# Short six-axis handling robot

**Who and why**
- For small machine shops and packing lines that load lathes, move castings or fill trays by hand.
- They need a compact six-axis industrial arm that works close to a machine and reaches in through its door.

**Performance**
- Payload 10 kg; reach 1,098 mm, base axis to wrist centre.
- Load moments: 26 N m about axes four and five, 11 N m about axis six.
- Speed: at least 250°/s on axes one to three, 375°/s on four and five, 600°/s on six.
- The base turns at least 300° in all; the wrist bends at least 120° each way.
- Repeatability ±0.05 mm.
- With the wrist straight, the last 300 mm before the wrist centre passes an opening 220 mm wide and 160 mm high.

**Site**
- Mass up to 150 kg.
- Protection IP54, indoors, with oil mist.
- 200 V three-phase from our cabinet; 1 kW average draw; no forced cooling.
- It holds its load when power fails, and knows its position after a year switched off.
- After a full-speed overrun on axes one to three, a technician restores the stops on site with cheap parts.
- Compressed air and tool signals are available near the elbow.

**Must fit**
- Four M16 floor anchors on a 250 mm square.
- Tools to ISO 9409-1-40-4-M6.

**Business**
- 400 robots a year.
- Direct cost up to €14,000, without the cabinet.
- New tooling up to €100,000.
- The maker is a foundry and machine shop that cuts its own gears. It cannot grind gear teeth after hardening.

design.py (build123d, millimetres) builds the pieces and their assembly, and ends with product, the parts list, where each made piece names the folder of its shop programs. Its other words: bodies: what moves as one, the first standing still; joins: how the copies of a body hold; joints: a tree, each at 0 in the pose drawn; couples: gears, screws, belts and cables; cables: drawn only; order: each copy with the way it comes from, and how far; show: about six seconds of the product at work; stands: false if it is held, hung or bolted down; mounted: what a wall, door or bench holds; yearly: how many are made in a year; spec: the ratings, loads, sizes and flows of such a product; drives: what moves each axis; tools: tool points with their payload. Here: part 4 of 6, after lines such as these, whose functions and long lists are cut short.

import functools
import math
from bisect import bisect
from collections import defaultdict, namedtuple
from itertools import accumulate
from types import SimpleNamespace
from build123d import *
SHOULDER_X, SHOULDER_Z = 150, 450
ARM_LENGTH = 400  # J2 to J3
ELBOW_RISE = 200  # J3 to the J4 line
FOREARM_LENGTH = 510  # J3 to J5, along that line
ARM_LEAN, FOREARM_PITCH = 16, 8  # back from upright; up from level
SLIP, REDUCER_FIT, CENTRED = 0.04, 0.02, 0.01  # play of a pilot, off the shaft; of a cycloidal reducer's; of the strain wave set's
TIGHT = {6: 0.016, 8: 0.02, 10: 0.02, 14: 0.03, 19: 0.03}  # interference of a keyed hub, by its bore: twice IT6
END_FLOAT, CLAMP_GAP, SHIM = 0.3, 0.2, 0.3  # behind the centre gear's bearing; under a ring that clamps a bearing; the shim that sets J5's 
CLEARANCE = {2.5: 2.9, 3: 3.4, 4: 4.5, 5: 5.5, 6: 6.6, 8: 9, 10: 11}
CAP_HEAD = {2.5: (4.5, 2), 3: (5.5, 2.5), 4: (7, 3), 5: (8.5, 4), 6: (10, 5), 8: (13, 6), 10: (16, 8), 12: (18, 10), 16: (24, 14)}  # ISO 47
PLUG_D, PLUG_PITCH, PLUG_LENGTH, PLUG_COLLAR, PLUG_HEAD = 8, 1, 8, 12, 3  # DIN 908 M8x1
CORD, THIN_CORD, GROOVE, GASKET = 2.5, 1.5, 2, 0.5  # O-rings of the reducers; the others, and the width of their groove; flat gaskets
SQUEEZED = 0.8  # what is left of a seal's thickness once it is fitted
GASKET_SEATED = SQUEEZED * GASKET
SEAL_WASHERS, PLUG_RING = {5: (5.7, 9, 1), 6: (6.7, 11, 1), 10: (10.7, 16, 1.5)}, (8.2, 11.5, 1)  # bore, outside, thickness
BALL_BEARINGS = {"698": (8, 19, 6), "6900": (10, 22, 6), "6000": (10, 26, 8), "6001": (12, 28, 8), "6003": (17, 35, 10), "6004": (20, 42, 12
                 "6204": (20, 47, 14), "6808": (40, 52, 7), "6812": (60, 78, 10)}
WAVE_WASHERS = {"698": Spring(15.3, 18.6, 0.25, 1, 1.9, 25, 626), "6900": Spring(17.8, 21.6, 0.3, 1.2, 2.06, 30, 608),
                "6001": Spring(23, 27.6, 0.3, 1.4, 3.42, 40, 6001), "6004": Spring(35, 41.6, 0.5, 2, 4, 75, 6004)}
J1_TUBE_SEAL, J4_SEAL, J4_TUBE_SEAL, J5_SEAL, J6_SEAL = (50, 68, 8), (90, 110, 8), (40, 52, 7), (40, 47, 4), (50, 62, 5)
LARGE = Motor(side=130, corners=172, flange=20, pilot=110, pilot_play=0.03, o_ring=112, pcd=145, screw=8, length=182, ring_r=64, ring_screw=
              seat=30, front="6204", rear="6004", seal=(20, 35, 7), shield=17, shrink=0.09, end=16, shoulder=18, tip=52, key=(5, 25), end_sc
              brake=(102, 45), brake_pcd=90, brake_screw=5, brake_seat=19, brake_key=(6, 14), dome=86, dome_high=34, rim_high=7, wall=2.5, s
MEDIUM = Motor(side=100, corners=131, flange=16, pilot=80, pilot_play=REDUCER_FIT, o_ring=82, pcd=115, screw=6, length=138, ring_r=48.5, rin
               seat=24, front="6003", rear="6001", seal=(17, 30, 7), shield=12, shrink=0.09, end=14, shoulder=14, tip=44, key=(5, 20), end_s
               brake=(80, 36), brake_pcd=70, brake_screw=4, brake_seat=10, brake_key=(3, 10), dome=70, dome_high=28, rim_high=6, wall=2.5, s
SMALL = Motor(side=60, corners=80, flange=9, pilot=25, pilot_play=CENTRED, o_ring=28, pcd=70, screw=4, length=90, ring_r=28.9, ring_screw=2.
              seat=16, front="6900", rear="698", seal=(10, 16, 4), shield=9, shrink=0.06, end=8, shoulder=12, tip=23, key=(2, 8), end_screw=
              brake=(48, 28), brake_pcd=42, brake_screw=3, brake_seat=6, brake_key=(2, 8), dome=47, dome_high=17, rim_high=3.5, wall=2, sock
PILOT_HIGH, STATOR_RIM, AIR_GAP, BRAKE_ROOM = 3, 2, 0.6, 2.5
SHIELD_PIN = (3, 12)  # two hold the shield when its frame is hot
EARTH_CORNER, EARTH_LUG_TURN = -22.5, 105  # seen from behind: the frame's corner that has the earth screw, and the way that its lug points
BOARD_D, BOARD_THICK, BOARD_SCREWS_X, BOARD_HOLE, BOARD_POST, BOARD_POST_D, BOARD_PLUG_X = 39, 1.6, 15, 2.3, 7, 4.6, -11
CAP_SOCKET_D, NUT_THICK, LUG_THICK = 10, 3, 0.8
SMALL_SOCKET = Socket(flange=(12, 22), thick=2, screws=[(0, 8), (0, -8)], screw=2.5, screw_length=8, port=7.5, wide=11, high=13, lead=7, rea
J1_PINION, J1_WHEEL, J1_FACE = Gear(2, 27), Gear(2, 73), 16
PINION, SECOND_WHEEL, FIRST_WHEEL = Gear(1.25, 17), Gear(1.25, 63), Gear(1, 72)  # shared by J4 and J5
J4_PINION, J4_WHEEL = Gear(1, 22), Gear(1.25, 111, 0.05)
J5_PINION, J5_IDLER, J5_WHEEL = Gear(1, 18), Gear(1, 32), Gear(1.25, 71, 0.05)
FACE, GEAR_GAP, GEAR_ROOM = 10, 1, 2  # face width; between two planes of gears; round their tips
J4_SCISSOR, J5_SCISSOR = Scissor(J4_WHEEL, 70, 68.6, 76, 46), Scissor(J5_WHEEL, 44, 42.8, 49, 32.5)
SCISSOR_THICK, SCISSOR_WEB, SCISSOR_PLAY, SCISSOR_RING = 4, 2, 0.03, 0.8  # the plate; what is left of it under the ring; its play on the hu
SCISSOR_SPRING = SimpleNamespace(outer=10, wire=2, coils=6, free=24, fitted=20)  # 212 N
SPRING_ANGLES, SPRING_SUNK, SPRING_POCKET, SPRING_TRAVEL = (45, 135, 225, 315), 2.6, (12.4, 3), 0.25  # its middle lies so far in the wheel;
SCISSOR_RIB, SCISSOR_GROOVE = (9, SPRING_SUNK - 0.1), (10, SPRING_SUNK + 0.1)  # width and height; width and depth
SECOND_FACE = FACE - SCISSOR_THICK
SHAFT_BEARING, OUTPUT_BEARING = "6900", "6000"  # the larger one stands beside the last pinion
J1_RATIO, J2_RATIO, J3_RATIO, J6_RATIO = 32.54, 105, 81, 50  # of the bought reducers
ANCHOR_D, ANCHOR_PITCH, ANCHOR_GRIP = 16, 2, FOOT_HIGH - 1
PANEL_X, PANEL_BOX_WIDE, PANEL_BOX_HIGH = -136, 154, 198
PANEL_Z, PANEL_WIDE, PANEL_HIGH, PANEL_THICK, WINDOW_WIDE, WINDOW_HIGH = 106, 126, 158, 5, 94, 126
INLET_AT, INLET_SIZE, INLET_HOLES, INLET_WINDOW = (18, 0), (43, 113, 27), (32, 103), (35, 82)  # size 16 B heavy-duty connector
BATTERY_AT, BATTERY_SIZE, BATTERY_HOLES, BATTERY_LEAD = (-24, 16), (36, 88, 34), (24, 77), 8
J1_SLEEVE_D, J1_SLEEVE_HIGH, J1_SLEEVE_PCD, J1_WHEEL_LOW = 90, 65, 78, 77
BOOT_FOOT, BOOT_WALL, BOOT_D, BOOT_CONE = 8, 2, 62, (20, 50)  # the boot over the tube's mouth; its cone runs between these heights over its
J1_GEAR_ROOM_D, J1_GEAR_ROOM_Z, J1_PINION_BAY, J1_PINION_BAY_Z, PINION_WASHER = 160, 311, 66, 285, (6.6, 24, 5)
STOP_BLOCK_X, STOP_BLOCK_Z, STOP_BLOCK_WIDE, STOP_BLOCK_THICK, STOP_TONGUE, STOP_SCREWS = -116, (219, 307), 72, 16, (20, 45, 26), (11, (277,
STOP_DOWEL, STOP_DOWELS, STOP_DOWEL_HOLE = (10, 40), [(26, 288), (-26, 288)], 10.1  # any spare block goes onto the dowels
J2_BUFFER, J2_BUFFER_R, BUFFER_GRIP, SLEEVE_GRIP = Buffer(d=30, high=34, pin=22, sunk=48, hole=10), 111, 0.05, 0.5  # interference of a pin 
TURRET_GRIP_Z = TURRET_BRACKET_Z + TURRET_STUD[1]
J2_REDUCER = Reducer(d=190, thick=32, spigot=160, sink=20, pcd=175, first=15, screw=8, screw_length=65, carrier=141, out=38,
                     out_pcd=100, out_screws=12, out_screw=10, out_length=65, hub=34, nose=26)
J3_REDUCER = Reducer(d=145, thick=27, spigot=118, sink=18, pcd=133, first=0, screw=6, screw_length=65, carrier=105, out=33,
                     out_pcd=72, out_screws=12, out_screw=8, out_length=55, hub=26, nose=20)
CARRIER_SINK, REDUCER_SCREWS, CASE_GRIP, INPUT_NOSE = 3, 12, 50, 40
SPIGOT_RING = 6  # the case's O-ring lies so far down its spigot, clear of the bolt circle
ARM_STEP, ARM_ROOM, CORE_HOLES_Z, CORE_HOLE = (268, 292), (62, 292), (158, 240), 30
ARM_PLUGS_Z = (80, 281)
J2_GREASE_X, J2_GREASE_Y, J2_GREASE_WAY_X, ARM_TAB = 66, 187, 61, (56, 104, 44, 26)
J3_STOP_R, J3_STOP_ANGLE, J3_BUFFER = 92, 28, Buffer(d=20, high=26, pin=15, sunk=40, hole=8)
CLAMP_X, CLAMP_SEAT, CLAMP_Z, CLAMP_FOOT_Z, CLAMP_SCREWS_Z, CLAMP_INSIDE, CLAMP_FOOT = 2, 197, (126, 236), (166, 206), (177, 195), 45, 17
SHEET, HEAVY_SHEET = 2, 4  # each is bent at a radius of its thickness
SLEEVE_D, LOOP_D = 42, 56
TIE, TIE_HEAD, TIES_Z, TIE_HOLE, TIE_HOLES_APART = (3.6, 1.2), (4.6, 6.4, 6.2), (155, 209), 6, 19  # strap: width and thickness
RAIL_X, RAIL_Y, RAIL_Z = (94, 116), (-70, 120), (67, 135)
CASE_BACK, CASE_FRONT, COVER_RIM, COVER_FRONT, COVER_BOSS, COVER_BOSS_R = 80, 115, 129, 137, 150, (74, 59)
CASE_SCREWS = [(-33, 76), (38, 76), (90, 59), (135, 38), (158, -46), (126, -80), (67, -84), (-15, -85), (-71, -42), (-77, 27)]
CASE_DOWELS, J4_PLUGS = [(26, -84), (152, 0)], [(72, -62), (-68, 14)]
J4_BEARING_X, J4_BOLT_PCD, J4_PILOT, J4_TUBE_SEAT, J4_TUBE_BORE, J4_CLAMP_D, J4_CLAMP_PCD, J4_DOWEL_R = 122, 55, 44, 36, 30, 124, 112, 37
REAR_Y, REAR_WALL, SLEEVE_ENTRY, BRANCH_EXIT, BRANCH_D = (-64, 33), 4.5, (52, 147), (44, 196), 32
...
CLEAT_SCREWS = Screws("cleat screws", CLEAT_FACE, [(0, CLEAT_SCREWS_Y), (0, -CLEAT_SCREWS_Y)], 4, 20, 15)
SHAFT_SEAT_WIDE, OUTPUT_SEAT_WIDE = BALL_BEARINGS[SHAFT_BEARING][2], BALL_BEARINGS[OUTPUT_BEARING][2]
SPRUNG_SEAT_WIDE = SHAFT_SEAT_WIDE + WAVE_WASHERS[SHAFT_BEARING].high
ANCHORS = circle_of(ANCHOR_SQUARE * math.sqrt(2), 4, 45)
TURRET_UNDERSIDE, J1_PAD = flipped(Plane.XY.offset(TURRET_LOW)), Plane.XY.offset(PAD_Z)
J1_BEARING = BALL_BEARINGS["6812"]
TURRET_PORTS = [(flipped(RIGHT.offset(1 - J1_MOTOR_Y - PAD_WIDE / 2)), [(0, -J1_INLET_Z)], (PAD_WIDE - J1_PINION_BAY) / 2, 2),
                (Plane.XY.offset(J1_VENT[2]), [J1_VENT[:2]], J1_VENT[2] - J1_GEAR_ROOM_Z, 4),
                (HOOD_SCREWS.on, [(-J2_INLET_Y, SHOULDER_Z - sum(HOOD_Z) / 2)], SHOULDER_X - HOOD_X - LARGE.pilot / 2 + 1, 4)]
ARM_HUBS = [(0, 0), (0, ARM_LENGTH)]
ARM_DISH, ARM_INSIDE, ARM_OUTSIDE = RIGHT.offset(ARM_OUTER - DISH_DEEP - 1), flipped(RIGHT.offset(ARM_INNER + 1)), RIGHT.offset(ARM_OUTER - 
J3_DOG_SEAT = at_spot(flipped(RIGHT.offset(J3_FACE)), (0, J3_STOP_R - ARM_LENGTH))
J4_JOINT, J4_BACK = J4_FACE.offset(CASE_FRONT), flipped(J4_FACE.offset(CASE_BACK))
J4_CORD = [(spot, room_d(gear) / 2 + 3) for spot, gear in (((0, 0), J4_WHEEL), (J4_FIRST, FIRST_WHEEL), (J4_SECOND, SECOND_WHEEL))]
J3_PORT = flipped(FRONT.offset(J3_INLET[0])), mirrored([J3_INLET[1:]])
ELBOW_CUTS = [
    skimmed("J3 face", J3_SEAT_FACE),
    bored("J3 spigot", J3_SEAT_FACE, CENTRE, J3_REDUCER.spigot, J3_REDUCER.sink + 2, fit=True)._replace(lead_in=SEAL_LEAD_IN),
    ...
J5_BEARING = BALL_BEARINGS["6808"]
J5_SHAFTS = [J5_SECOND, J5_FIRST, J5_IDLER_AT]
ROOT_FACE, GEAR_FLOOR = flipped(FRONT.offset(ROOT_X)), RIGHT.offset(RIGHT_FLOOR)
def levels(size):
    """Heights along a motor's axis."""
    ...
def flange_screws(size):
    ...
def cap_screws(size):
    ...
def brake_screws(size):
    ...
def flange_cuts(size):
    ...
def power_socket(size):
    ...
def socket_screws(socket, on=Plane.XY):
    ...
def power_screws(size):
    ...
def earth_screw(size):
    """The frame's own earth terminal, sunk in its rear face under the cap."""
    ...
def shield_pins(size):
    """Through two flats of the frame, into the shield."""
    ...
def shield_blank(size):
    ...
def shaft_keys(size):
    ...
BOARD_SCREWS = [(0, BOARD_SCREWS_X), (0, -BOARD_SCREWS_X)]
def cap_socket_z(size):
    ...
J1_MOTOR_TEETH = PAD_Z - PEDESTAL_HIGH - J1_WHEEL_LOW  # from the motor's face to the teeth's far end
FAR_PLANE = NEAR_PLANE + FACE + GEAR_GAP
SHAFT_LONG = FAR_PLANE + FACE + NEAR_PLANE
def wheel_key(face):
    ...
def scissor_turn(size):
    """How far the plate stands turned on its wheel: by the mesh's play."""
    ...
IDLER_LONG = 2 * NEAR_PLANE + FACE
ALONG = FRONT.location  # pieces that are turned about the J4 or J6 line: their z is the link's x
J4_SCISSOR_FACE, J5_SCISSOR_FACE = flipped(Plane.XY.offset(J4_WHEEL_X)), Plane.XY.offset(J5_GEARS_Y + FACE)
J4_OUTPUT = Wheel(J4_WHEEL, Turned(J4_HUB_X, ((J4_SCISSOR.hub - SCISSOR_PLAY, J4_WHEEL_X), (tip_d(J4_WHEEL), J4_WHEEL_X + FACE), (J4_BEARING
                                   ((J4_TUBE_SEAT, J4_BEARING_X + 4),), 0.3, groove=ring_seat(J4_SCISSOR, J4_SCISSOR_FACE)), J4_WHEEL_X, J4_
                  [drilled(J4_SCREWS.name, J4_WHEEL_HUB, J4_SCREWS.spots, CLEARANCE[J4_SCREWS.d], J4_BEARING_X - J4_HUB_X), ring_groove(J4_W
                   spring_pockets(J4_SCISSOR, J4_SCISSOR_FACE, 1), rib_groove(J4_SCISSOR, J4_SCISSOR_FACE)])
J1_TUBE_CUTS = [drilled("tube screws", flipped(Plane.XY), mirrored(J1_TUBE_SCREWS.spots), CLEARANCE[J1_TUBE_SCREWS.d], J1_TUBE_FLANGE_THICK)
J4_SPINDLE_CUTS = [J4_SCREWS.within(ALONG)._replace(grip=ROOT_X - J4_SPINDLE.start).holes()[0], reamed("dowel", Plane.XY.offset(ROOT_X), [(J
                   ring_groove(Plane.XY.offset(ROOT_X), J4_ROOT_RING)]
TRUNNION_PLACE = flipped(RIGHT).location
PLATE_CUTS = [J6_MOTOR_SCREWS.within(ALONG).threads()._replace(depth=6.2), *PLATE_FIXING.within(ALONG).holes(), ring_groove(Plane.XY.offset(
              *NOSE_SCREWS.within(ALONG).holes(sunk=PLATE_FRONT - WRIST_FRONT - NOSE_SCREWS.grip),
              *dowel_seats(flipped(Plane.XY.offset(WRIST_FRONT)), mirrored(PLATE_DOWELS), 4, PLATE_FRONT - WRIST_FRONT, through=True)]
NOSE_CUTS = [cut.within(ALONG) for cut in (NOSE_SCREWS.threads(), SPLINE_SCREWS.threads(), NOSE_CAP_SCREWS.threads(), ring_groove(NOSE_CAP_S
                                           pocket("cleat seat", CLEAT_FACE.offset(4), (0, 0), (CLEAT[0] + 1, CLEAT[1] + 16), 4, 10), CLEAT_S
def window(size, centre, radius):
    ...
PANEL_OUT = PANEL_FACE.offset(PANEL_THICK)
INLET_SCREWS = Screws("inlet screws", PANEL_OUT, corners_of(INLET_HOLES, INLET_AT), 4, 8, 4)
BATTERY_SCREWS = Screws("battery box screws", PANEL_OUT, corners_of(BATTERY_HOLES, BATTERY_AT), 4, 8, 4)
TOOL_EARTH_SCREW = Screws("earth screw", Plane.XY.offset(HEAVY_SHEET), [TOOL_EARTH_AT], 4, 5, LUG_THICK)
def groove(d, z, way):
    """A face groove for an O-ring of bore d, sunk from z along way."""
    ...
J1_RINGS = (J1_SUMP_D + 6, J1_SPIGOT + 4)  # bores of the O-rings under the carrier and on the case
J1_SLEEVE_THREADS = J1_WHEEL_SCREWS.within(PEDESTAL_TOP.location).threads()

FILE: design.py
def make_j1_reducer_input():
    return turned_piece(Turned(20.2, ((J1_SLEEVE_D, J1_SLEEVE_HIGH),), ((J1_TUBE_SEAL[0] + 4, J1_SLEEVE_HIGH - 3.5), (J1_BEARING[0], J1_SLEEVE_HIGH))), [J1_SLEEVE_THREADS])


def case_threads(size):
    return tapped("case screws", flipped(Plane.XY), case_screws(size, Plane.XY).spots, size.screw, size.thick - 8)


def reducer_rings(size):
    """Bores of the O-rings round the case's spigot and on the carrier's face."""
    return size.spigot - 2 * CORD, size.carrier - 11


def make_reducer_case(size):
    with BuildPart() as case:
        add(Turned(-size.sink, ((size.spigot - REDUCER_FIT, 0), (size.d, size.thick)), ((size.carrier + 0.4, -8), (size.carrier - 5.6, size.thick - 10), (size.carrier + 0.4, size.thick))).solid())
        root, half = size.spigot / 2 - SQUEEZED * CORD, CORD / 2 + 0.4
        add(spun([(r, side * half - SPIGOT_RING) for r, side in ((root, -1), (size.spigot, -1), (size.spigot, 1), (root, 1))]), mode=Mode.SUBTRACT)
        machine([case_threads(size)])
    return case.part


def make_reducer_carrier(size):
    steps = ((size.carrier, -8.2), (size.carrier - 6, size.thick - 9.8), (size.carrier - REDUCER_FIT, size.out))
    with BuildPart() as carrier:
        add(Turned(2 - size.sink, steps, ((size.hub + 2, 0), (size.nose + 0.4, size.out))).solid())
        add(groove(reducer_rings(size)[1], size.out, -1), mode=Mode.SUBTRACT)
        machine(output_screws(size, Plane.XY.offset(size.out)).holes(sunk=size.out_screw + 1))
    return carrier.part


def make_reducer_input(size, motor):
    """The input gear, in its motor's coordinates; its screw draws it onto the shaft's end."""
    end = motor.tip + INPUT_NOSE
    with BuildPart() as gear:
        add(Turned(motor.shoulder + 1, ((size.hub, motor.tip + 6), (size.nose, end)), ((motor.end + 0.02, motor.tip), (CLEARANCE[motor.end_screw], end))).solid())
        add(hub_keyway(motor.end, motor.shoulder, motor.tip, motor.key), mode=Mode.SUBTRACT)
    return gear.part


def make_circular_spline():
    return turned_piece(Turned(WAVE_SEAT_X - WAVE.wide, ((WAVE.d - CENTRED, WAVE_SEAT_X),), ((WAVE.teeth_d + 0.1, WAVE_SEAT_X),), 0.3), SPLINE_SCREWS.within(ALONG).holes())


def make_flexspline():
    r, boss, bore, mouth, floor = WAVE.teeth_d / 2 - 0.15, WAVE.boss / 2, WAVE.bore / 2, WAVE_SEAT_X - WAVE.wide, WAVE_OUT_X - WAVE.boss_thick
    with BuildPart() as cup:
        add(spun([(r, mouth), (r, WAVE_OUT_X - 2.5), (r - 2, WAVE_OUT_X - 0.5), (boss, WAVE_OUT_X - 0.5), (boss, WAVE_OUT_X), (bore, WAVE_OUT_X), (bore, floor), (boss, floor),
                  (boss, WAVE_OUT_X - 1.1), (r - 2.3, WAVE_OUT_X - 1.1), (r - 0.7, WAVE_OUT_X - 2.7), (r - 0.7, mouth)]))
        machine([*CUP_SCREWS.within(ALONG).holes(), reamed("cup dowels", Plane.XY.offset(WAVE_OUT_X), CUP_DOWELS, CUP_DOWEL[0], WAVE.boss_thick, through=True)])
    return cup.part


def make_wave_generator():
    """In its motor's coordinates."""
    mouth, end = WAVE_SEAT_X - WAVE.wide - WRIST_FRONT + 0.3, WAVE_SEAT_X - WRIST_FRONT
    with BuildPart() as plug:
        add(Turned(SMALL.shoulder, ((WAVE.hub, mouth), (WAVE.teeth_d - 1.9, end)), ((SMALL.end - TIGHT[SMALL.end], end),), 0.3).solid())
        add(hub_keyway(SMALL.end, 0, end, SMALL.key), mode=Mode.SUBTRACT)
    return plug.part


# ======== Standard parts

def hexagon(flats, low, high):
    return Solid.extrude(Face(Wire.make_polygon([(*spot, low) for spot in circle_of(flats / math.cos(math.pi / 6), 6)])), (0, 0, high - low))


@functools.cache
def make_screw(d, length):
    head, key = CAP_HEAD[d]
    with BuildPart() as screw:
        add(spun([(0, -length), (0.4 * d, -length), (d / 2, 0.1 * d - length), (d / 2, 0), (head / 2, 0), (head / 2, 0.9 * d), (head / 2 - 0.1 * d, d), (0, d)]))
        add(hexagon(key, 0.45 * d, d), mode=Mode.SUBTRACT)
    return screw.part


def make_board_screw():
    return spun([(0, -6.5), (0.2, -6.5), (1.1, -4.7), (1.1, 0), (2.1, 0), (2.1, 1.1), (1.4, 1.8), (0, 1.8)])


def make_plug():
    with BuildPart() as plug:
        add(Turned(-PLUG_LENGTH, ((PLUG_D, 0), (PLUG_COLLAR, PLUG_HEAD))).solid())
        add(hexagon(4, -1, PLUG_HEAD), mode=Mode.SUBTRACT)
    return plug.part


def make_ring(size, outer, split=0.32):
    """One ring of a bearing."""
    bore, outside, wide = size
    between = bore + split * (outside - bore)
    bead = lambda play: spun([(between / 2 + a, wide / 2 + side * (b * wide + play)) for a, b, side in ((0.3, 0.2, -1), (-0.6 - play, 0.1, -1), (-0.6 - play, 0.1, 1), (0.3, 0.2, 1))])
    with BuildPart() as ring:
        add((Turned(0, ((outside, wide),), ((between + 0.4, wide),), 0.3) if outer else Turned(0, ((between, wide),), ((bore, wide),), 0.3)).solid())
        add(bead(0 if outer else 0.15), mode=Mode.ADD if outer else Mode.SUBTRACT)
    return ring.part


def make_wave_washer(bearing):
    """Three waves, as they stand squeezed to the working height."""
    size = WAVE_WASHERS[bearing]
    wave = (size.high - size.thick) / 2
    rims = [Edge.make_spline([(*polar(d / 2, angle), wave + wave * math.cos(math.radians(3 * angle))) for angle in range(0, 360, 10)], periodic=True) for d in (size.bore, size.outside)]
    with BuildPart() as washer:
        extrude(Face.make_surface_from_curves(*rims), amount=size.thick, dir=(0, 0, 1))
    return washer.part


def make_seal(size):
    """The air side lies on z = 0."""
    r, room, wide = size[0] / 2, (size[1] - size[0]) / 2, size[2]
    return spun([(r + a * room, b * wide) for a, b in ((0.93, 0), (1, 0.1), (1, 0.9), (0.93, 1), (0.74, 1), (0.74, 0.3), (0.36, 0.3), (0.4, 0.9), (0.2, 0.95), (0, 0.72), (0.16, 0.28), (0.18, 0))])


def make_o_ring(bore, cord):
    return Solid.make_torus((bore + cord) / 2, cord / 2)


def make_j4_cover_seal():
    path = band(J4_CORD)
    with BuildPart() as cord:
        with BuildSketch(Plane(path @ 0, z_dir=path % 0)):
            Circle(THIN_CORD / 2)
        sweep(path=path)
    return cord.part


def make_key(key):
    with BuildPart() as bar:
        with BuildSketch():
            SlotOverall(key[1], key[0])
        extrude(amount=key[0])
    return bar.part


def make_pin(d, length):
    return turned_piece(Turned(0, ((d, length),), edge=0.1 * d))


def make_washer(bore, outside, thick):
    """A washer, a shim or a sealing ring."""
    return turned_piece(Turned(0, ((outside, thick),), ((bore, thick),), 0.05))


def make_spring_pin():
    """ISO 8752; its outer end lies on z = 0."""
    d, long = SHIELD_PIN
    with BuildPart() as pin:
        with Locations((0, 0, -long / 2)):
            Cylinder(d / 2, long)
            chamfer(pin.edges().filter_by(GeomType.CIRCLE), 0.2 * d, 0.1 * d)
            Cylinder(0.3 * d, long, mode=Mode.SUBTRACT)
            Box(0.12 * d, d, long, align=(Align.CENTER, Align.MAX, Align.CENTER), mode=Mode.SUBTRACT)
    return pin.part


def make_retaining_ring(size):
    return make_washer(size.groove, size.ring, SCISSOR_RING)


def lug_barrel(d):
    return 0.6 * d + 0.4


def make_earth_lug(d):
    """A ring terminal for a screw of diameter d; its barrel lies along +x."""
    head = CAP_HEAD[d][0]
    with BuildPart() as lug:
        with BuildSketch():
            Circle(head / 2)
            Rectangle(head, d, align=(Align.MIN, Align.CENTER))
            Circle(CLEARANCE[d] / 2, mode=Mode.SUBTRACT)
        extrude(amount=LUG_THICK)
        add(rod(FRONT, (0, lug_barrel(d) / 2), lug_barrel(d), 0.7 * head, head))
    return lug.part


def make_cable_bush():
    """A slit rubber grommet, which grips J6's two leads."""
    ways = [drilled("way", Plane.XY.offset(TRUNNION_HEAD_Y), mirrored([BUSH_WAYS[lead]]), BUNDLE_SIZES[f"J6 {lead}"], BUSH_LONG) for lead in BUSH_WAYS]
    return turned_piece(Turned(TRUNNION_HEAD_Y - BUSH_LONG, ((TRUNNION_BORE + 1, TRUNNION_HEAD_Y),)), ways)


BUNDLE_WAYS = [*CENTRE, *circle_of(2 * BUNDLE_PITCH, len(BUNDLE_SIZES) - 1, BUNDLE_FIRST)]


def insert_ways(ways):
    return [drilled("way", Plane.XY.offset(INSERT_LONG / 2), [spot], d, INSERT_LONG) for spot, d in ways]


def ways_at(place, lines, corner):
    """Where lines (route, diameter) cross an insert that stands at place, on the run from that corner."""
    return [(tuple((place.inverse() * Pos(route[corner][1])).position)[:2], d) for route, d in lines]


def make_insert(ways, seat=CLAMP_INSIDE):
    """A slit rubber insert for a clip or the sleeve clamp, with ways (spot, diameter) for the cables."""
    return turned_piece(Turned(-INSERT_LONG / 2, ((seat + INSERT_SQUEEZE, INSERT_LONG / 2),), edge=1.5), insert_ways(ways))


def make_slot_insert(slot, spot, ways):
    """One that fills a slot of the rear cover, down to the gasket."""
    r, foot = (slot + INSERT_SQUEEZE) / 2, CASE_BACK - GASKET_SEATED - spot[0]
    return machined(prism(Plane.XY, [(-r, -r, r), (foot, -r, 1), (foot, r, 1), (-r, r, r)], -INSERT_LONG / 2, INSERT_LONG / 2), insert_ways(ways))


def make_j1_insert():
    """Grips the cables just behind the inlet; the air hose has a union of its own."""
    return make_insert(ways_at(PANEL_GRIP, J1_LINES[:-1], 0))


def make_turret_insert():
    """It closes the boot's neck."""
    return make_insert(ways_at(TURRET_GRIP, J1_LINES, 3), BOOT_NECK)


def make_bundle_insert():
    return make_insert(zip(BUNDLE_WAYS, BUNDLE_SIZES.values()))


def make_entry_insert():
    return make_slot_insert(CLAMP_INSIDE, SLEEVE_ENTRY, ways_at(ENTRY_GRIP, BUNDLE_LINES, -1))


def make_branch_insert():
    return make_slot_insert(BRANCH_D, BRANCH_EXIT, [(spot[:2], BUNDLE_SIZES[line]) for line, spot in BRANCH_WAYS.items()])


def make_clip_band(clip):
    """It stands on z = 0, with what it holds along y and its hole at +x."""
    high, bend, upper = clip_high(clip), clip.bend + clip.band / 2, clip_ends(clip) - clip.band / 2
    loop = high - clip.band / 2
    fall = math.degrees(math.asin((high - upper - bend) / (loop + bend)))
    root = polar(loop + bend, fall)[0]
    with BuildPart() as strap:
        with BuildLine(Plane.XZ) as path:
            Line((clip.end, clip.band / 2), (0, clip.band / 2))
            CenterArc((0, high), loop, -90, -270 - fall)
            CenterArc((root, upper + bend), bend, 180 - fall, 90 + fall)
            Line((root, upper), (clip.end, upper))
        with BuildSketch(Plane((clip.end, 0, clip.band / 2), (0, 1, 0), (-1, 0, 0))):
            Rectangle(clip.wide, clip.band)
        sweep(path=path.line)
        machine([drilled("hole", Plane.XY.offset(clip_ends(clip)), [(clip.screw, 0)], clip.hole, clip_ends(clip))])
    return strap.part


def make_clip_liner(clip):
    """A channel whose lips grip the band's edges."""
    with BuildPart() as liner:
        with BuildSketch(Plane.YZ) as channel:
            with Locations((0, clip.band + clip.liner)):
                Rectangle(clip.wide + 2 * clip.rim, clip.band + clip.liner, align=(Align.CENTER, Align.MAX))
            Rectangle(clip.wide, clip.band, align=(Align.CENTER, Align.MIN), mode=Mode.SUBTRACT)
        revolve(channel.sketch, Axis((0, 0, clip_high(clip)), (0, 1, 0)), clip.arc)
    return liner.part


def make_cable_tie():
    """Round the sleeve, and out through two holes in the clamp's side, where its head lies."""
    (wide, thick), side = TIE, CLAMP_INSIDE / 2 + SHEET
    loop = [((0, 0), SLEEVE_D / 2), *(((side - 0.5, way * ((TIE_HOLES_APART - TIE_HOLE) / 2 + 0.5)), 0.5) for way in (-1, 1))]
    with BuildPart() as tie:
        extrude(Face(band(loop, thick), [band(loop)]), amount=wide / 2, both=True)
        with Locations((side, 0, 0)):
            Box(*TIE_HEAD, align=(Align.MIN, Align.CENTER, Align.CENTER))
    return tie.part


def make_coupler():
    """Plug and socket, screwed together; its middle lies on the origin."""
    d, long = COUPLER
    return turned_piece(Turned(-long / 2, ((0.7 * d, -0.35 * long), (d, 0.35 * long), (0.7 * d, long / 2)), edge=1))


def make_stud():
    """Its head is pressed flush into the sheet."""
    return turned_piece(Turned(0, (STUD,)))


def make_hole_plug():
    return turned_piece(Turned(-5, ((CORE_HOLE + 0.1, 0), (CORE_HOLE + 4, 1.5)), edge=1))


def make_socket(d, reach, collar, high, tube=0):
    """A panel socket with its cable plug on, or a union for that tube: its thread points to -z."""
    return turned_piece(Turned(-reach, ((d, 0), (collar, 0.3 * high), (0.85 * collar, high)), ((tube, -2), (tube - 2, 2), (tube, high)) if tube else ()))


def make_power_socket(socket):
    """A flange socket with its angled plug on. The small one's plug lies flat along -x, and its collar lines the frame's narrow port."""
    with BuildPart() as part:
        add(prism(Plane.XY, window(socket.flange, (0, 0), 2), 0, socket.thick))
        if socket == SMALL_SOCKET:
            add(crowned(Plane.XY, box_corners(-socket.reach, socket.flange[0] / 2, -socket.wide / 2, socket.wide / 2, 2), 1, socket.high, 0, 1))
            add(Turned((SMALL.stator - SMALL.side) / 2 + 0.2, ((socket.port - 0.1, 1),), ((socket.port - 1, 1),), 0.1).solid())
        else:
            add(Turned(0, ((socket.wide, socket.high),), edge=1.5).solid())
        machine(socket_screws(socket).holes())
    return part.part


def make_panel_nut(d):
    with BuildPart() as nut:
        add(hexagon(d + 3, 0, NUT_THICK))
        add(rod(Plane.XY, (0, 0), d, 0, NUT_THICK), mode=Mode.SUBTRACT)
    return nut.part


def make_lock_nut():
    """ISO 7040 M6."""
    with BuildPart() as nut:
        add([hexagon(10, 0, 5.2), spun([(0, 5.2), (4.7, 5.2), (4, 7), (0, 7)])])
        add(rod(Plane.XY, (0, 0), STUD[0], 0, 7), mode=Mode.SUBTRACT)
    return nut.part


def make_inlet():
    wide, high, tall = INLET_SIZE
    with BuildPart() as inlet:
        add(prism(Plane.XY, window((wide, high), (0, 0), 4), 0, INLET_SCREWS.grip))
        add(prism(Plane.XY, window((wide, INLET_WINDOW[1] + 11), (0, 0), 5), 0, tall))
        add(prism(Plane.XY, window((INLET_WINDOW[0] - 1, INLET_WINDOW[1] - 1), (0, 0), 3), 0, -14))
        add(prism(Plane.XY, window(INLET_WINDOW, (0, 0), 3), tall - 12, tall), mode=Mode.SUBTRACT)
        with Locations((0, 0, tall - 12)):
            with GridLocations(7, 8, 4, 9):
                Cylinder(1.25, 9, align=(Align.CENTER, Align.CENTER, Align.MIN))
        machine(INLET_SCREWS.within(at_spot(PANEL_OUT, INLET_AT).location).holes())
    return inlet.part


def make_battery_box():
    wide, high, tall = BATTERY_SIZE
    with BuildPart() as box:
        add(prism(Plane.XY, window((wide, high), (0, 0), 4), 0, BATTERY_SCREWS.grip))
        add(prism(Plane.XY, window((wide - 2, high - 22), (0, 0), 6), 0, tall - 5))
        add(prism(Plane.XY, window((wide, high - 20), (0, 0), 7), tall - 5, tall))
        machine(BATTERY_SCREWS.within(at_spot(PANEL_OUT, BATTERY_AT).location).holes())
    return box.part


# ======== Putting it together: every copy's place and body, the joins, the hinges and the order

ARM = Pos(SHOULDER_X, 0, SHOULDER_Z) * Rot(0, -ARM_LEAN, 0)
ELBOW = ARM * Pos(0, 0, ARM_LENGTH) * Rot(0, ARM_LEAN - FOREARM_PITCH, 0)
FOREARM = ELBOW * Pos(0, 0, ELBOW_RISE)
WRIST = FOREARM * Pos(FOREARM_LENGTH, 0, 0)
PLATE_PLACE = ELBOW * RIGHT.offset(-RAIL_Y[1] - HEAVY_SHEET).location
WORLD, OVER = Location(), Rot(180, 0, 0)
X, Y, Z = (1, 0, 0), (0, 1, 0), (0, 0, 1)
MOTOR_NAMES = {LARGE: "Large", MEDIUM: "Medium", SMALL: "Small"}

places, bodies, joins, joints, couples, screw_sizes = defaultdict(list), defaultdict(list), [], [], [], {}


def point(place, *local):
    return [round(v, 4) for v in (place * Pos(*local)).position]


def way(place, local, sign=1):
    return [round(sign * v, 6) for v in (place * Pos(local)).position - place.position]


def put(piece, on, *spots):
    """Adds copies of a piece to a body, and gives their names."""
    names = [f"{piece}-{len(places[piece]) + k + 1}" for k in range(len(spots))]
    places[piece] += spots
    bodies[on] += names
    return names


def step(names, place=WORLD, sign=1, travel=120, axis=Z):
    """The copies come along the place's axis."""
    return {"put": names, "from": way(place, axis, sign), "travel": travel}


def group(name, steps, place, sign=1, travel=200, axis=Z):
    return [{"group": name, "steps": steps}, step(["@" + name], place, sign, travel, axis)]


def join(names, others, how):
    joins.extend([name, others[0], how] for name in names)
    return names


def fasten(screws, frame, on):
    piece = f"Screw M{screws.d}x{screws.length}"
    screw_sizes[piece] = (screws.d, screws.length)
    return step(put(piece, on, *(frame * place for place in screws.places())), frame * screws.on.location, travel=screws.length + 70)


def bearing(name, place, shaft_body, shaft, housing_body, housing=None, how="press"):
    """Both rings of a bearing. It is pressed on its shaft; its outer ring slides in its seat, unless a housing is named that it is joined to."""
    inner, outer = join(put(f"{name} inner ring", shaft_body, place), shaft, "press"), put(f"{name} outer ring", housing_body, place)
    return inner + (join(outer, housing, how) if housing else outer)


def wave_washer(size, floor, on):
    """It lies on the floor of the bearing's seat, and preloads both bearings of the shaft."""
    return step(put(f"Wave washer {WAVE_WASHERS[size].outside}", on, floor), floor, travel=40)


def seal(size, place, on, housing):
    """A lip seal, whose air side lies at the place and looks along its -z."""
    return step(join(put(f"Seal {size[0]}x{size[1]}", on, place), housing, "press"), place, -1)


def o_ring(bore, face, on):
    """An O-ring that lies on the face, in the groove of what comes next."""
    return put(f"O-ring {bore}x{CORD}", on, face * Pos(0, 0, SQUEEZED * CORD / 2))


def thin_ring(cuts, frame, on, sign=1):
    """The cord in the groove that is among the cuts; with sign -1 it is laid on the other piece's face."""
    cut = next(cut for cut in cuts if cut.kind == "groove")
    place = frame * cut.on.offset(SQUEEZED * THIN_CORD / 2 - cut.depth).location
    return step(put("J4 cover seal" if cut.size[1:] else f"O-ring {2 * cut.size[0][1] - THIN_CORD:g}x{THIN_CORD}", on, place), place, sign, 60)


def gasket(piece, face, on):
    return step(put(piece, on, face * Pos(0, 0, (GASKET_SEATED - GASKET) / 2)), face)


def sealed(screws, frame, on):
    """Screws that pass through a grease chamber's wall, with bonded seals under their heads."""
    washers = put(f"Bonded seal M{screws.d}", on, *(frame * place for place in screws.places()))
    return [step(washers, frame * screws.on.location), fasten(screws._replace(grip=screws.grip + SEAL_WASHERS[screws.d][2]), frame, on)]


def key(place, seat, on):
    return step(put(f"Key {seat[2][0]}x{seat[2][1]}", on, place * key_place(*seat)), place, axis=X, travel=20)


def spotted(frame, plane, spots, height=0):
    return [frame * at_spot(plane, spot, height).location for spot in spots]


def hinge(name, on, moves, place, axis=Z, limits=None):
    joints.append({"name": name, "type": "hinge", "on": on, "moves": moves, "at": point(place, 0, 0, 0), "axis": way(place, axis), **({"range": limits} if limits else {})})


def meshed(place, gear, other_place, other):
    """The place, turned about its z until its gear's teeth fall into the other's gaps."""
    toward = lambda a, b: math.degrees(math.atan2((spot := (a.inverse() * b).position).Y, spot.X))
    phase = toward(other_place, place) * other.teeth / 360
    same = Vector(way(place, Z)).dot(Vector(way(other_place, Z))) > 0
    return place * Rot(0, 0, (toward(place, other_place) - (0.5 - phase if same else 0.5 + phase) * 360 / gear.teeth) % (360 / gear.teeth))


def geared(follows, follower, gear, drive, driver, other):
    couples.append({"follows": follows, "drive": drive, "ratio": -other.teeth / gear.teeth, "between": [follower[0], driver[0]]})


def reduced(follows, follower, drive, driver, ratio):
    couples.append({"follows": follows, "drive": drive, "ratio": ratio, "between": [follower[0], driver[0]], "unit": True})


def lug_place(screws, angle):
    return screws.places()[-1] * Pos(0, 0, -LUG_THICK) * Rot(0, 0, angle)


def lug_end(screw, angle, *ahead):
    """Points on the line of the lug's barrel, so far ahead of its mouth."""
    return [point(lug_place(screw, angle), CAP_HEAD[screw.d][0] + far, 0, lug_barrel(screw.d) / 2) for far in (*ahead, 0)]


def earthed(screw, frame, on, angle):
    """A screw with an earth lug under its head."""
    place = frame * lug_place(screw, angle)
    return [step(put(f"Earth lug M{screw.d}", on, place), place, travel=30), fasten(screw, frame, on)]


def servo(axis, size, place, on, shaft_place=None):
    """Builds a motor on the bench; shaft_place is where its rotor stands. The steps leave its tail bare, to back the shaft up while a pinion is pressed on; closing ends the work."""
    name, z, turning, spin = MOTOR_NAMES[size], levels(size), f"{axis} rotor", shaft_place or place
    flange, frame, shield = (put(f"{name} motor {piece}", on, place) for piece in ("flange", "frame", "shield"))
    shaft, holder = put(f"{name} motor shaft", turning, spin), put("Magnet holder", turning, spin * Pos(0, 0, z.tail) * OVER)
    stator, rotor = join(put(f"{name} stator", on, place), frame, "glue"), join(put(f"{name} rotor", turning, spin), shaft, "glue")
    rotor_steps = [{"put": shaft}, step(rotor, place, -1, 180),
                   step(bearing(f"Bearing {size.front}", place * Pos(0, 0, -size.flange), turning, shaft, on, flange, "glue"), place),
                   step(bearing(f"Bearing {size.rear}", place * Pos(0, 0, z.shield) * OVER, turning, shaft, on), place, -1), key(spin, shaft_keys(size)[1], turning)]
    shield_steps = [{"put": join(shield, frame, "press")}, wave_washer(size.rear, place * Pos(0, 0, shield_blank(size).inside[0][1]), on)]
    brake, cap_place, board_place = brake_screws(size), place * Pos(0, 0, z.cap) * OVER, place * Pos(0, 0, z.board)
    socket_place, power_place = cap_place * Pos(size.socket_x, 0, cap_socket_z(size)), place * power_screws(size).on.location
    cap_steps = [{"put": put(f"{name} encoder cap", on, cap_place)}, step(put("Encoder socket", on, socket_place), cap_place),
                 step(put("Panel nut M10", on, socket_place * Pos(0, 0, -size.wall) * OVER), place), step(put("Encoder board", on, board_place), place),
                 step(put("Board screw", on, *spotted(board_place, Plane.XY, BOARD_SCREWS, BOARD_THICK)), place)]
    steps = [{"put": flange}, seal(size.seal, place * Pos(0, 0, PILOT_HIGH - size.seal[2]), on, flange) | {"from": way(place, Z)}, step(frame, place, -1), fasten(flange_screws(size), place, on),
             step(stator + put(f"{name} windings", on, place), place, -1, 200), *group(turning, rotor_steps, place, -1, 260), *group(f"{axis} shield", shield_steps, place, -1),
             *(step(join(put("Spring pin", on, place * hole.on.location), frame, "press"), place * hole.on.location, travel=30) for hole in shield_pins(size)),
             step(put(f"{name} brake", on, place) + join(put(f"{name} brake disc", turning, spin), shaft, "press"), place, -1),
             fasten(brake, place, on), *earthed(earth_screw(size), place, on, EARTH_LUG_TURN),
             step(put("Small power socket" if size == SMALL else "Power socket", on, power_place), power_place), fasten(power_screws(size), place, on),
             key(spin, shaft_keys(size)[0], turning), thin_ring(flange_cuts(size), place, on)]
    closing = [step(join(holder, shaft, "glue"), place, -1), step(join(put("Encoder magnet", turning, spin * Pos(0, 0, z.magnet)), holder, "glue"), place, -1),
               gasket(f"{name} cap gasket", place * cap_screws(size).on.location, on), *group(f"{axis} encoder", cap_steps, place, -1), fasten(cap_screws(size), place, on)]
    return SimpleNamespace(steps=steps, closing=closing, shaft=shaft, body=turning, by=stator + rotor, spin=spin, size=size, place=place, on=on)


def end_screw(size, motor, length, seat):
    return fasten(Screws("end screw", Plane.XY.offset(size.tip), CENTRE, size.end_screw, length, seat - size.tip), motor.spin, motor.body)

def swivel():
    """The pedestal, J1 and the turret."""
    top, block, pedestal, turret = PEDESTAL_TOP.location, STOP_BLOCK_SCREWS.on.location, put("Pedestal", "base", WORLD), put("Turret", "turret", WORLD)
    carrier, case, sleeve = put("J1 reducer carrier", "base", top), put("J1 reducer case", "turret", top), put("J1 reducer input", "J1 centre gear", top)
    wheel, tube = put("J1 centre gear", "J1 centre gear", top), put("J1 cable tube", "base", J1_TUBE_SCREWS.on.location)
    motor = servo("J1", LARGE, J1_MOTOR, "turret", meshed(J1_MOTOR, J1_PINION, top, J1_WHEEL))
    pinion = put("J1 pinion", motor.body, motor.spin)
    motor.steps += [step(pinion, J1_MOTOR), step(put("Pinion washer", motor.body, J1_MOTOR * Pos(0, 0, J1_MOTOR_TEETH)), J1_MOTOR), end_screw(LARGE, motor, 20, J1_MOTOR_TEETH + PINION_WASHER[2])]
    hinge("J1", "base", "turret", top, limits=[-170, 170])
    hinge("J1 centre gear", "turret", "J1 centre gear", top)
    hinge(motor.body, "turret", motor.body, J1_MOTOR * OVER)
    reduced("J1 centre gear", sleeve, "J1", carrier, -J1_RATIO)
    geared(motor.body, pinion, J1_PINION, "J1 centre gear", wheel, J1_WHEEL)
    return motor, [
        {"put": pedestal}, step(put("Anchor bolt", "base", *spotted(WORLD, Plane.XY, ANCHORS, ANCHOR_GRIP)), travel=60), *plugs(WORLD, J1_OUTLET_FACE, J1_OUTLET, "base"),
        thin_ring(J1_TUBE_CUTS, J1_TUBE_SCREWS.on.location, "base", -1), step(tube), fasten(J1_TUBE_SCREWS, WORLD, "base"),
        step(o_ring(J1_RINGS[0], J1_SEAT.location, "base"), travel=180), step(carrier + case + sleeve, travel=180), *sealed(J1_CARRIER_SCREWS, WORLD, "base"),
        fasten(J1_STOP_SCREW, WORLD, "base"), step(wheel), fasten(J1_WHEEL_SCREWS, WORLD, "J1 centre gear"),
        step(bearing("Bearing 6812", Pos(0, 0, J1_GEAR_ROOM_Z), "J1 centre gear", wheel, "turret")),
        step(o_ring(J1_RINGS[1], TURRET_UNDERSIDE.location, "turret")), step(turret), fasten(J1_CASE_SCREWS, WORLD, "turret"),
        seal(J1_TUBE_SEAL, J1_PAD.offset(-BOOT_FOOT).location * OVER, "turret", turret), dowels(STOP_DOWEL, WORLD, STOP_BLOCK_SCREWS.on, STOP_DOWELS, STOP_DOWEL[1] - STOP_BLOCK_THICK, "turret", turret, "Stop pin"),
        step(put("Stop block", "turret", block), block), fasten(STOP_BLOCK_SCREWS, WORLD, "turret"),
        *(each for plane, spots, *_ in TURRET_PORTS for each in plugs(WORLD, plane, spots, "turret"))], [
        *group("J1 motor", motor.steps + motor.closing, WORLD, travel=400), fasten(J1_MOTOR_SCREWS, WORLD, "turret")]


def cycloidal_drive(axis, size, motor_size, frame, seat, motor_place, screws, fixing, on, output_screws):
    """Reducer and motor of J2 or J3. The reducer is bolted to the arm first; the casting on takes its case and the motor."""
    place, motor_place, output = frame * seat.location, frame * motor_place, ARM * flipped(output_screws.on).location
    case, carrier = put(f"{axis} reducer case", on, place), put(f"{axis} reducer carrier", "arm", output * Pos(0, 0, -size.out))
    motor = servo(axis, motor_size, motor_place, on)
    gear = put(f"{axis} reducer input gear", motor.body, motor_place)
    motor.steps += [step(gear, motor_place), end_screw(motor_size, motor, INPUT_NOSE + 5 * math.ceil(2 * motor_size.end_screw / 5), motor_size.tip + INPUT_NOSE)]
    hinge(motor.body, on, motor.body, motor_place)
    reduced(motor.body, gear, axis, carrier, J2_RATIO if axis == "J2" else -J3_RATIO)
    motor.on_arm = [step(o_ring(reducer_rings(size)[1], output * OVER, "arm"), place, -1), step(case + carrier, place, -1), fasten(output_screws, ARM, "arm"),
                    {"put": join(put(f"O-ring {reducer_rings(size)[0]:g}x{CORD}", on, place * Pos(0, 0, -SPIGOT_RING)), case, "press"), "in_place": "opened"}]  # stretched into its groove
    motor.on_casting = [fasten(screws, frame, on), *group(f"{axis} motor", motor.steps + motor.closing, motor_place, -1, 260), fasten(fixing, frame, on)]
    return motor


def intermediate(name, on, place, long, shaft_piece, wheel_piece=None, face=FACE, near=SHAFT_BEARING):
    """A shaft with its wheel and its two bearings, pressed together on the bench. floor: that of the far bearing's seat, for the wave washer."""
    shaft, start = put(shaft_piece, name, place), SHAFT_SEAT_WIDE - BALL_BEARINGS[near][2]
    wheel = join(put(wheel_piece, name, place * Pos(0, 0, FAR_PLANE + FACE - face)), shaft, "press") if wheel_piece else shaft
    steps = [{"put": shaft}, *([key(place, wheel_key(face), name), step(wheel, place)] if wheel_piece else []),
             *(step(bearing(f"Bearing {size}", place * Pos(0, 0, at), name, shaft, on), place, sign, 60) for size, at, sign in ((near, start, -1), (SHAFT_BEARING, long - SHAFT_SEAT_WIDE, 1)))]
    return SimpleNamespace(name=name, place=place, shaft=shaft, wheel=wheel, steps=steps, floor=place * Pos(0, 0, long - SHAFT_SEAT_WIDE + SPRUNG_SEAT_WIDE) * OVER)


def scissor(axis, size, face, on):
    """Springs, plate and retaining ring go onto that face of the last wheel."""
    springs = [face * Rot(0, 0, angle) * Pos(size.springs_r, SCISSOR_SPRING.fitted / 2, -SPRING_SUNK) * Rot(90, 0, 0) for angle in SPRING_ANGLES]
    return [step(put("Scissor spring", on, *springs), face, travel=30), step(put(f"{axis} scissor plate", on, face * Rot(0, 0, scissor_turn(size))), face, travel=60),
            {"put": put(f"Retaining ring {size.hub}", on, face * Pos(0, 0, SCISSOR_WEB + 0.1)), "in_place": "wound"}]


def gear_train(axis, on, plane, spots, output, size, face, output_on):
    """The two slow stages of J4 or J5. The plane lies at the shafts' ends beside the output wheel, and its normal runs along them.
    Gives both shafts, and the steps that put the scissor plate on the wheel's face and mesh them with it on the bench."""
    between = face * Rot(0, 0, scissor_turn(size) / 2)
    place = meshed(at_spot(plane, spots[0]).location, PINION, between, size.gear)
    second = intermediate(f"{axis} second shaft", on, place, SHAFT_LONG, "Output pinion shaft", "Second wheel", SECOND_FACE, OUTPUT_BEARING)
    place = meshed(at_spot(plane, spots[1], SHAFT_LONG).location * OVER, PINION, second.place, SECOND_WHEEL)
    first = intermediate(f"{axis} first shaft", on, place, SHAFT_LONG, "Pinion shaft", "First wheel")
    geared(second.name, second.shaft, PINION, axis, output, size.gear)
    geared(first.name, first.shaft, PINION, second.name, second.wheel, SECOND_WHEEL)
    meshing = scissor(axis, size, face, output_on)
    for shaft, mate in ((second, face), (first, second.place)):
        apart_by = plane.to_local_coords(shaft.place.position) - plane.to_local_coords(mate.position)
        meshing += group(shaft.name, shaft.steps, plane.location, travel=60, axis=Vector(apart_by.X, apart_by.Y).normalized())
    return second, first, meshing


def buffer(axis, size, place, on, host):
    pin = join(put(f"{axis} stop pin", on, place), host, "press")
    return [step(pin, place), step(join(put(f"{axis} buffer", on, place), pin, "press"), place)]


def plugs(frame, plane, spots, on):
    return [step(put(piece, on, *spotted(frame, plane, spots, high)), frame * plane.location, travel=40) for piece, high in (("Plug ring", 0), ("Grease plug", PLUG_RING[2]))]


def dowels(size, frame, plane, spots, sunk, on, host, name="Dowel"):
    return step(join(put(f"{name} {size[0]}x{size[1]}", on, *spotted(frame, plane, spots, -sunk)), host, "press"), frame * plane.location, travel=40)


def lower_arm():
    """The arm with both its reducers, and J2."""
    j2 = cycloidal_drive("J2", J2_REDUCER, LARGE, WORLD, J2_SEAT, J2_MOTOR, J2_CASE_SCREWS, J2_MOTOR_SCREWS, "turret", J2_ARM_SCREWS)
    j3 = cycloidal_drive("J3", J3_REDUCER, MEDIUM, ELBOW, J3_SEAT_FACE, J3_MOTOR, J3_CASE_SCREWS, J3_MOTOR_SCREWS, "elbow", J3_ARM_SCREWS)
    arm, dog = put("Lower arm", "arm", ARM), ARM * J3_DOG_SEAT.location
    steps = [{"put": arm}, step(join(put("J3 stop dog", "arm", dog), arm, "press"), dog),
             step(join(put("Hole plug", "arm", *spotted(ARM, ARM_INSIDE, mirrored([(0, z) for z in CORE_HOLES_Z]))), arm, "press"), ARM, axis=Y),
             step(join(put("Hole plug", "arm", *spotted(ARM, ARM_OUTSIDE, [(0, z) for z in ARM_PLUGS_Z])), arm, "press"), ARM, -1, axis=Y),
             *plugs(ARM, ARM_DISH, ARM_HUBS, "arm"), *plugs(ARM, RIGHT.offset(J2_GREASE_Y), [(J2_GREASE_X, 0)], "arm"), *j2.on_arm, *j3.on_arm]
    hinge("J2", "turret", "arm", ARM, Y, [-90 + ARM_LEAN, 160 + ARM_LEAN])
    return j2, j3, [*buffer("J2", J2_BUFFER, at_spot(J2_SEAT, (0, -J2_BUFFER_R)).location, "turret", ["Turret-1"]), *group("lower arm", steps, WORLD, -1, axis=Y), *j2.on_casting]


def hand():
    """The tilting housing, and the J6 unit, which goes into it once it hangs in the fork.
    Its two plugs are threaded in through the trunnion and out of the tunnel's mouth, put on the motor there, and the slack is drawn back onto the spool."""
    along = WRIST * ALONG
    housing, nose, cap, plate = put("Tilting housing", "wrist", WRIST), put("Nose", "wrist", along), put("Nose cap", "wrist", along), put("Motor plate", "wrist", along)
    flange, cup = put("Tool flange", "flange", along), put("Flexspline", "flange", along)
    motor = servo("J6", SMALL, WRIST * J6_MOTOR, "wrist")
    wave = join(put("Wave generator", motor.body, motor.spin), motor.shaft, "press")
    plate_steps = [{"put": plate}, *group("J6 motor", motor.steps, along, -1), fasten(J6_MOTOR_SCREWS, WRIST, "wrist"), step(wave, along), *motor.closing, thin_ring(PLATE_CUTS, along, "wrist")]
    nose_steps = [{"put": nose}, step(bearing("J6 bearing", along * Pos(0, 0, J6_BEARING_X), "flange", flange, "wrist", nose), along), step(flange, along),
                  thin_ring(NOSE_CUTS, along, "wrist"), step(cap, along), fasten(NOSE_CAP_SCREWS, WRIST, "wrist"),
                  seal(J6_SEAL, along * Pos(0, 0, CAP_BOSS_FRONT) * OVER, "wrist", cap), step(put("Clamp disc", "flange", along), along, -1),
                  step(cup + put("Circular spline", "wrist", along), along, -1), dowels(CUP_DOWEL, WRIST, CUP_SCREWS.on, CUP_DOWELS, CUP_DOWEL_SUNK, "flange", cup, "Hard dowel"),
                  step(put("Cup washer", "flange", along * Pos(0, 0, WAVE_OUT_X - WAVE.boss_thick - CUP_WASHER_THICK)), along, -1),
                  fasten(CUP_SCREWS, WRIST, "flange"), fasten(SPLINE_SCREWS, WRIST, "wrist"), *group("J6 input", plate_steps, along, -1), fasten(NOSE_SCREWS, WRIST, "wrist"),
                  step(put("Cable cleat", "wrist", WRIST * CLEAT_FACE.location), WRIST, -1), fasten(CLEAT_SCREWS, WRIST, "wrist")]
    hinge("J6", "wrist", "flange", along, limits=[-360, 360])
    hinge(motor.body, "wrist", motor.body, along)
    reduced(motor.body, wave, "J6", cup, -J6_RATIO)
    return motor, [{"put": housing}, dowels((4, 12), WRIST, PLATE_FIXING.on, PLATE_DOWELS, 7, "wrist", housing)], [*group("J6 unit", nose_steps, along), fasten(PLATE_FIXING, WRIST, "wrist")]


def forearm(housing_steps):
    """The fork with the tilting housing in it, and the J5 drive."""
    right, left = WRIST * RIGHT.location, WRIST * TRUNNION_PLACE
    fork, cover = put("Forearm", "forearm", FOREARM), put("Gear cover", "forearm", FOREARM)
    wheel, trunnion = put("J5 wheel", "wrist", right), put("Trunnion", "wrist", left)
    plane = Plane(FOREARM * RIGHT.offset(J5_SEAT_Y - SHAFT_SEAT_WIDE).location)
    second, first, meshing = gear_train("J5", "forearm", plane, J5_SHAFTS, wheel, J5_SCISSOR, right * J5_SCISSOR_FACE.location, "wrist")
    place = meshed(at_spot(plane, J5_IDLER_AT).location, J5_IDLER, first.place, FIRST_WHEEL)
    idler = intermediate("J5 idler", "forearm", place, IDLER_LONG, "J5 idler")
    motor = servo("J5", SMALL, FOREARM * J5_MOTOR, "forearm", meshed(FOREARM * J5_MOTOR, J5_PINION, place, J5_IDLER))
    pinion = join(put("J5 pinion", motor.body, motor.spin), motor.shaft, "press")
    hinge("J5", "forearm", "wrist", WRIST, Y, [-J5_RANGE, J5_RANGE])
    for name, spot in zip((second.name, first.name, "J5 idler", motor.body), (*J5_SHAFTS, J5_MOTOR_AT)):
        hinge(name, "forearm", name, FOREARM * Pos(spot[0], -J5_GEARS_Y, 0), Y)
    geared("J5 idler", idler.shaft, J5_IDLER, first.name, first.wheel, FIRST_WHEEL)
    geared(motor.body, pinion, J5_PINION, "J5 idler", idler.shaft, J5_IDLER)
    shoulder = Pos(0, 0, J5_SEAT_Y - J5_BEARING[2])
    wheel_steps, trunnion_steps = ([{"put": stub}, step(bearing("Bearing 6808", side * shoulder, "wrist", stub, "forearm"), side, -1)] for side, stub in ((right, wheel), (left, trunnion)))
    wheel_steps += [dowels((5, 12), WRIST, flipped(J5_WHEEL_SCREWS.on), J5_DOWELS, 7.5, "wrist", wheel),
                    dowels(J5_STOP_PIN, WRIST, flipped(RIGHT.offset(J5_GEARS_Y)), [(J5_STOP_R, 0)], FACE - SCISSOR_GROOVE[1], "wrist", wheel, "Stop pin"), *meshing]
    return motor, fork, [
        {"put": fork}, wave_washer(SHAFT_BEARING, first.floor, "forearm"), *group("hand", housing_steps, WRIST, axis=X), step(put("Shim", "forearm", left * shoulder * Pos(0, 0, -SHIM)), left),
        *(seal(J5_SEAL, side * Pos(0, 0, FORK), "forearm", fork) | {"from": way(side, Z)} for side in (right, left)),
        *group("J5 gears", wheel_steps, right), *sealed(J5_WHEEL_SCREWS, WRIST, "wrist"), *group("trunnion", trunnion_steps, left), fasten(TRUNNION_SCREWS, WRIST, "wrist"),
        *group("J5 motor", [*motor.steps, step(pinion, right), *motor.closing], left), fasten(J5_MOTOR_SCREWS, FOREARM, "forearm"), *group(idler.name, idler.steps, right),
        dowels((5, 12), FOREARM, RIGHT_JOINT, RIGHT_DOWELS, 7, "forearm", fork), gasket("Gear cover gasket", FOREARM * RIGHT_JOINT.location, "forearm"),
        *group("gear cover", [{"put": cover}, *(wave_washer(SHAFT_BEARING, shaft.floor, "forearm") for shaft in (second, idler))], right), fasten(RIGHT_COVER_SCREWS, FOREARM, "forearm"),
        *plugs(FOREARM, RIGHT.offset(RIGHT_COVER_TOP - 1), J5_PLUGS, "forearm")]


def through_panel(piece, nut, place, thick, on):
    return [step(put(piece, on, place), place), step(put(nut, on, place * Pos(0, 0, -thick) * OVER), place, -1, 30)]


def elbow(fork, forearm_steps, j3_motor):
    """The elbow housing with the J3 and J4 drives, and the forearm on it."""
    along = FOREARM * ALONG
    housing, cover, spindle, wheel = put("Elbow housing", "elbow", ELBOW), put("J4 cover", "elbow", ELBOW), put("J4 spindle", "forearm", along), put("J4 wheel", "forearm", along)
    plane = Plane(ELBOW * flipped(J4_JOINT.offset(SHAFT_SEAT_WIDE)).location)
    second, first, meshing = gear_train("J4", "elbow", plane, mirrored([J4_SECOND, J4_FIRST]), wheel, J4_SCISSOR, along * J4_SCISSOR_FACE.location, "forearm")
    motor = servo("J4", SMALL, ELBOW * J4_MOTOR, "elbow", meshed(ELBOW * J4_MOTOR, J4_PINION, first.place, FIRST_WHEEL))
    pinion = join(put("J4 pinion", motor.body, motor.spin), motor.shaft, "press")
    # The controller narrows J3's 340 degrees by where J2 stands, which keeps the elbow off the turret and the J1 motor
    hinge("J3", "arm", "elbow", ELBOW, Y, [-240, 100])
    hinge("J4", "elbow", "forearm", along, limits=[-200, 200])
    for name, spot in ((second.name, J4_SECOND), (first.name, J4_FIRST), (motor.body, J4_MOTOR_AT)):
        hinge(name, "elbow", name, along * Pos(*spot, J4_WHEEL_X))
    geared(motor.body, pinion, J4_PINION, first.name, first.wheel, FIRST_WHEEL)
    elbow_steps = [{"put": housing}, wave_washer(SHAFT_BEARING, second.floor, "elbow"), *buffer("J3", J3_BUFFER, *spotted(ELBOW, J3_SEAT_FACE, [J3_BUFFER_AT]), "elbow", housing),
                   dowels((6, 16), ELBOW, J4_JOINT, CASE_DOWELS, 9, "elbow", housing), thin_ring(ELBOW_CUTS, ELBOW, "elbow"), *plugs(ELBOW, *J3_PORT, "elbow")]
    forearm_steps += [dowels((6, 16), FOREARM, ROOT_FACE, [(J4_DOWEL_R, 0)], 9, "forearm", fork), thin_ring(J4_SPINDLE_CUTS, along, "forearm", -1), step(spindle, along, -1)]
    cover_steps = [{"put": cover}, step(bearing("J4 bearing", along * Pos(0, 0, J4_BEARING_X), "forearm", spindle, "elbow", cover), along, -1),
                   step(put("J4 clamp ring", "elbow", along), along, -1), fasten(J4_CLAMP_SCREWS, ELBOW, "elbow"), seal(J4_SEAL, along * Pos(0, 0, COVER_BOSS) * OVER, "elbow", cover),
                   *plugs(ELBOW, J4_FACE.offset(COVER_FRONT - 1), J4_PLUGS, "elbow"), fasten(BLANKS, ELBOW, "elbow"), wave_washer(SHAFT_BEARING, first.floor, "elbow")]
    wheel_steps = [{"put": wheel}, step(join(put("J4 cable tube", "forearm", along), wheel, "press"), along, -1), thin_ring(J4_OUTPUT.cuts, along, "forearm"), *meshing]
    forearm_steps += [*group("J4 cover", cover_steps, along, -1), *group("J4 gears", wheel_steps, along, -1), *sealed(J4_SCREWS, FOREARM, "forearm")]
    plate_steps = [{"put": put("Socket plate", "elbow", PLATE_PLACE)}, *earthed(TOOL_EARTH_SCREW, PLATE_PLACE, "elbow", -90),
                   *through_panel("Tool socket", "Panel nut M20", PLATE_PLACE * Pos(*TOOL_SOCKET_AT) * OVER, HEAVY_SHEET, "elbow"),
                   *through_panel("Air union", "Panel nut M14", PLATE_PLACE * Pos(*AIR_OUT_AT) * OVER, HEAVY_SHEET, "elbow")]
    cover_screws = [{"put": [name], "path": [way(along, (0, 0, 50)), way(along, (3 * y, 3 * z, 0))]} for name, (y, z) in zip(fasten(J4_COVER_SCREWS, ELBOW, "elbow")["put"], CASE_SCREWS)]
    return motor, [
        *group("elbow", elbow_steps, ELBOW, axis=Y), *j3_motor.on_casting, *group("forearm", forearm_steps, along), *cover_screws,
        *group("J4 motor", [*motor.steps, step(pinion, along), *motor.closing], along, -1), fasten(J4_MOTOR_SCREWS, ELBOW, "elbow"), seal(J4_TUBE_SEAL, along * Pos(0, 0, CASE_BACK), "elbow", housing),
        step(put("Elbow guard", "elbow", ELBOW), along), fasten(GUARD_FIXING, ELBOW, "elbow"), *group("socket plate", plate_steps, ELBOW, axis=Y), fasten(SOCKET_PLATE_FIXING, ELBOW, "elbow")]


j1_motor, swivel_steps, j1_motor_steps = swivel()
j2_motor, j3_motor, arm_steps = lower_arm()
j6_motor, housing_steps, j6_steps = hand()
j5_motor, fork, forearm_steps = forearm(housing_steps)
j4_motor, elbow_steps = elbow(fork, forearm_steps, j3_motor)
joints.sort(key=lambda joint: (len(joint["name"]) > 2, joint["name"][:2]))


# ======== Harness. A route is a list of corners (body, point, bend radius)

INLET_BACK, FAN_X = PANEL_X - PANEL_THICK + 14, -72


def corners(on, frame, *spots, radius=0):
    return [(on, Vector(point(frame, *spot)), radius) for spot in spots]

def cable(d, route, finish="black rubber"):
    """Straight runs, and at each corner an arc of the corner's radius, or as large as the runs leave room for."""
    legs = [b[1] - a[1] for a, b in zip(route, route[1:])]
    ways = [leg.normalized() for leg in legs]
    slopes = [0, *(math.tan(math.radians(come.get_angle(go)) / 2) for come, go in zip(ways, ways[1:])), 0]
    stations = [(route[0][0], route[0][1], ways[0])]
    for k, (on, at, radius) in enumerate(route[1:-1], 1):
        reach = slopes[k] * min(radius or TIGHTEST * d, *(legs[j].length / (slopes[j] + slopes[j + 1] + 1e-9) for j in (k - 1, k)))
        stations += [(on, at - ways[k - 1] * reach, ways[k - 1]), (on, at + ways[k] * reach, ways[k])]
    stations.append((route[-1][0], route[-1][1], ways[-1]))
    kept = [here for here, after in zip(stations, stations[1:]) if (here[1] - after[1]).length > d / 4] + stations[-1:]
    return {"d": d, "finish": finish, "through": [[on, [round(v, 2) for v in at], [round(v, 4) for v in heading]] for on, at, heading in kept]}


def strand(route, offset):
    """The route of one cable of a bundle, which starts at an offset from the bundle's middle."""
    ways = [(b[1] - a[1]).normalized() for a, b in zip(route, route[1:])]
    out = []
    for (on, at, radius), come, go in zip(route, ways[:1] + ways, ways + ways[-1:]):
        mitre = (come + go).normalized()
        out.append((on, at + offset - come * (offset.dot(mitre) / come.dot(mitre)), radius))
        offset -= mitre * 2 * offset.dot(mitre)
    return out


def rising(x, y):
    """From the back of the inlet through the panel's clip, and up the J1 tube at x, y into the turret's clip. J1 twists the loose lines over all the way between the two."""
    start_y, z = INLET_Y + y, PANEL_Z - x
    return corners("base", WORLD, (INLET_BACK, start_y, z), (FAN_X, start_y, z), (x, y, z), radius=50) + corners("turret", WORLD, (x, y, TURRET_GRIP_Z - INSERT_LONG / 2))


def at_socket(motor, power, *approach):
    """The last corners of a motor's cable, from its angled plug and in the motor's coordinates, and the plug's side, which it enters straight."""
    size, socket = motor.size, power_socket(motor.size)
    if power:
        plug, reach = Vector(size.side / 2 + socket.lead, 0, levels(size).power), socket.reach
    else:
        plug, reach = Vector(size.socket_x, 0, levels(size).cap - cap_socket_z(size) - 0.68 * CAP_SOCKET[3]), 0.425 * CAP_SOCKET[2]
    return corners(motor.on, motor.place, *(plug + Vector(spot) for spot in approach), plug + Vector(approach[-1]).normalized() * reach)
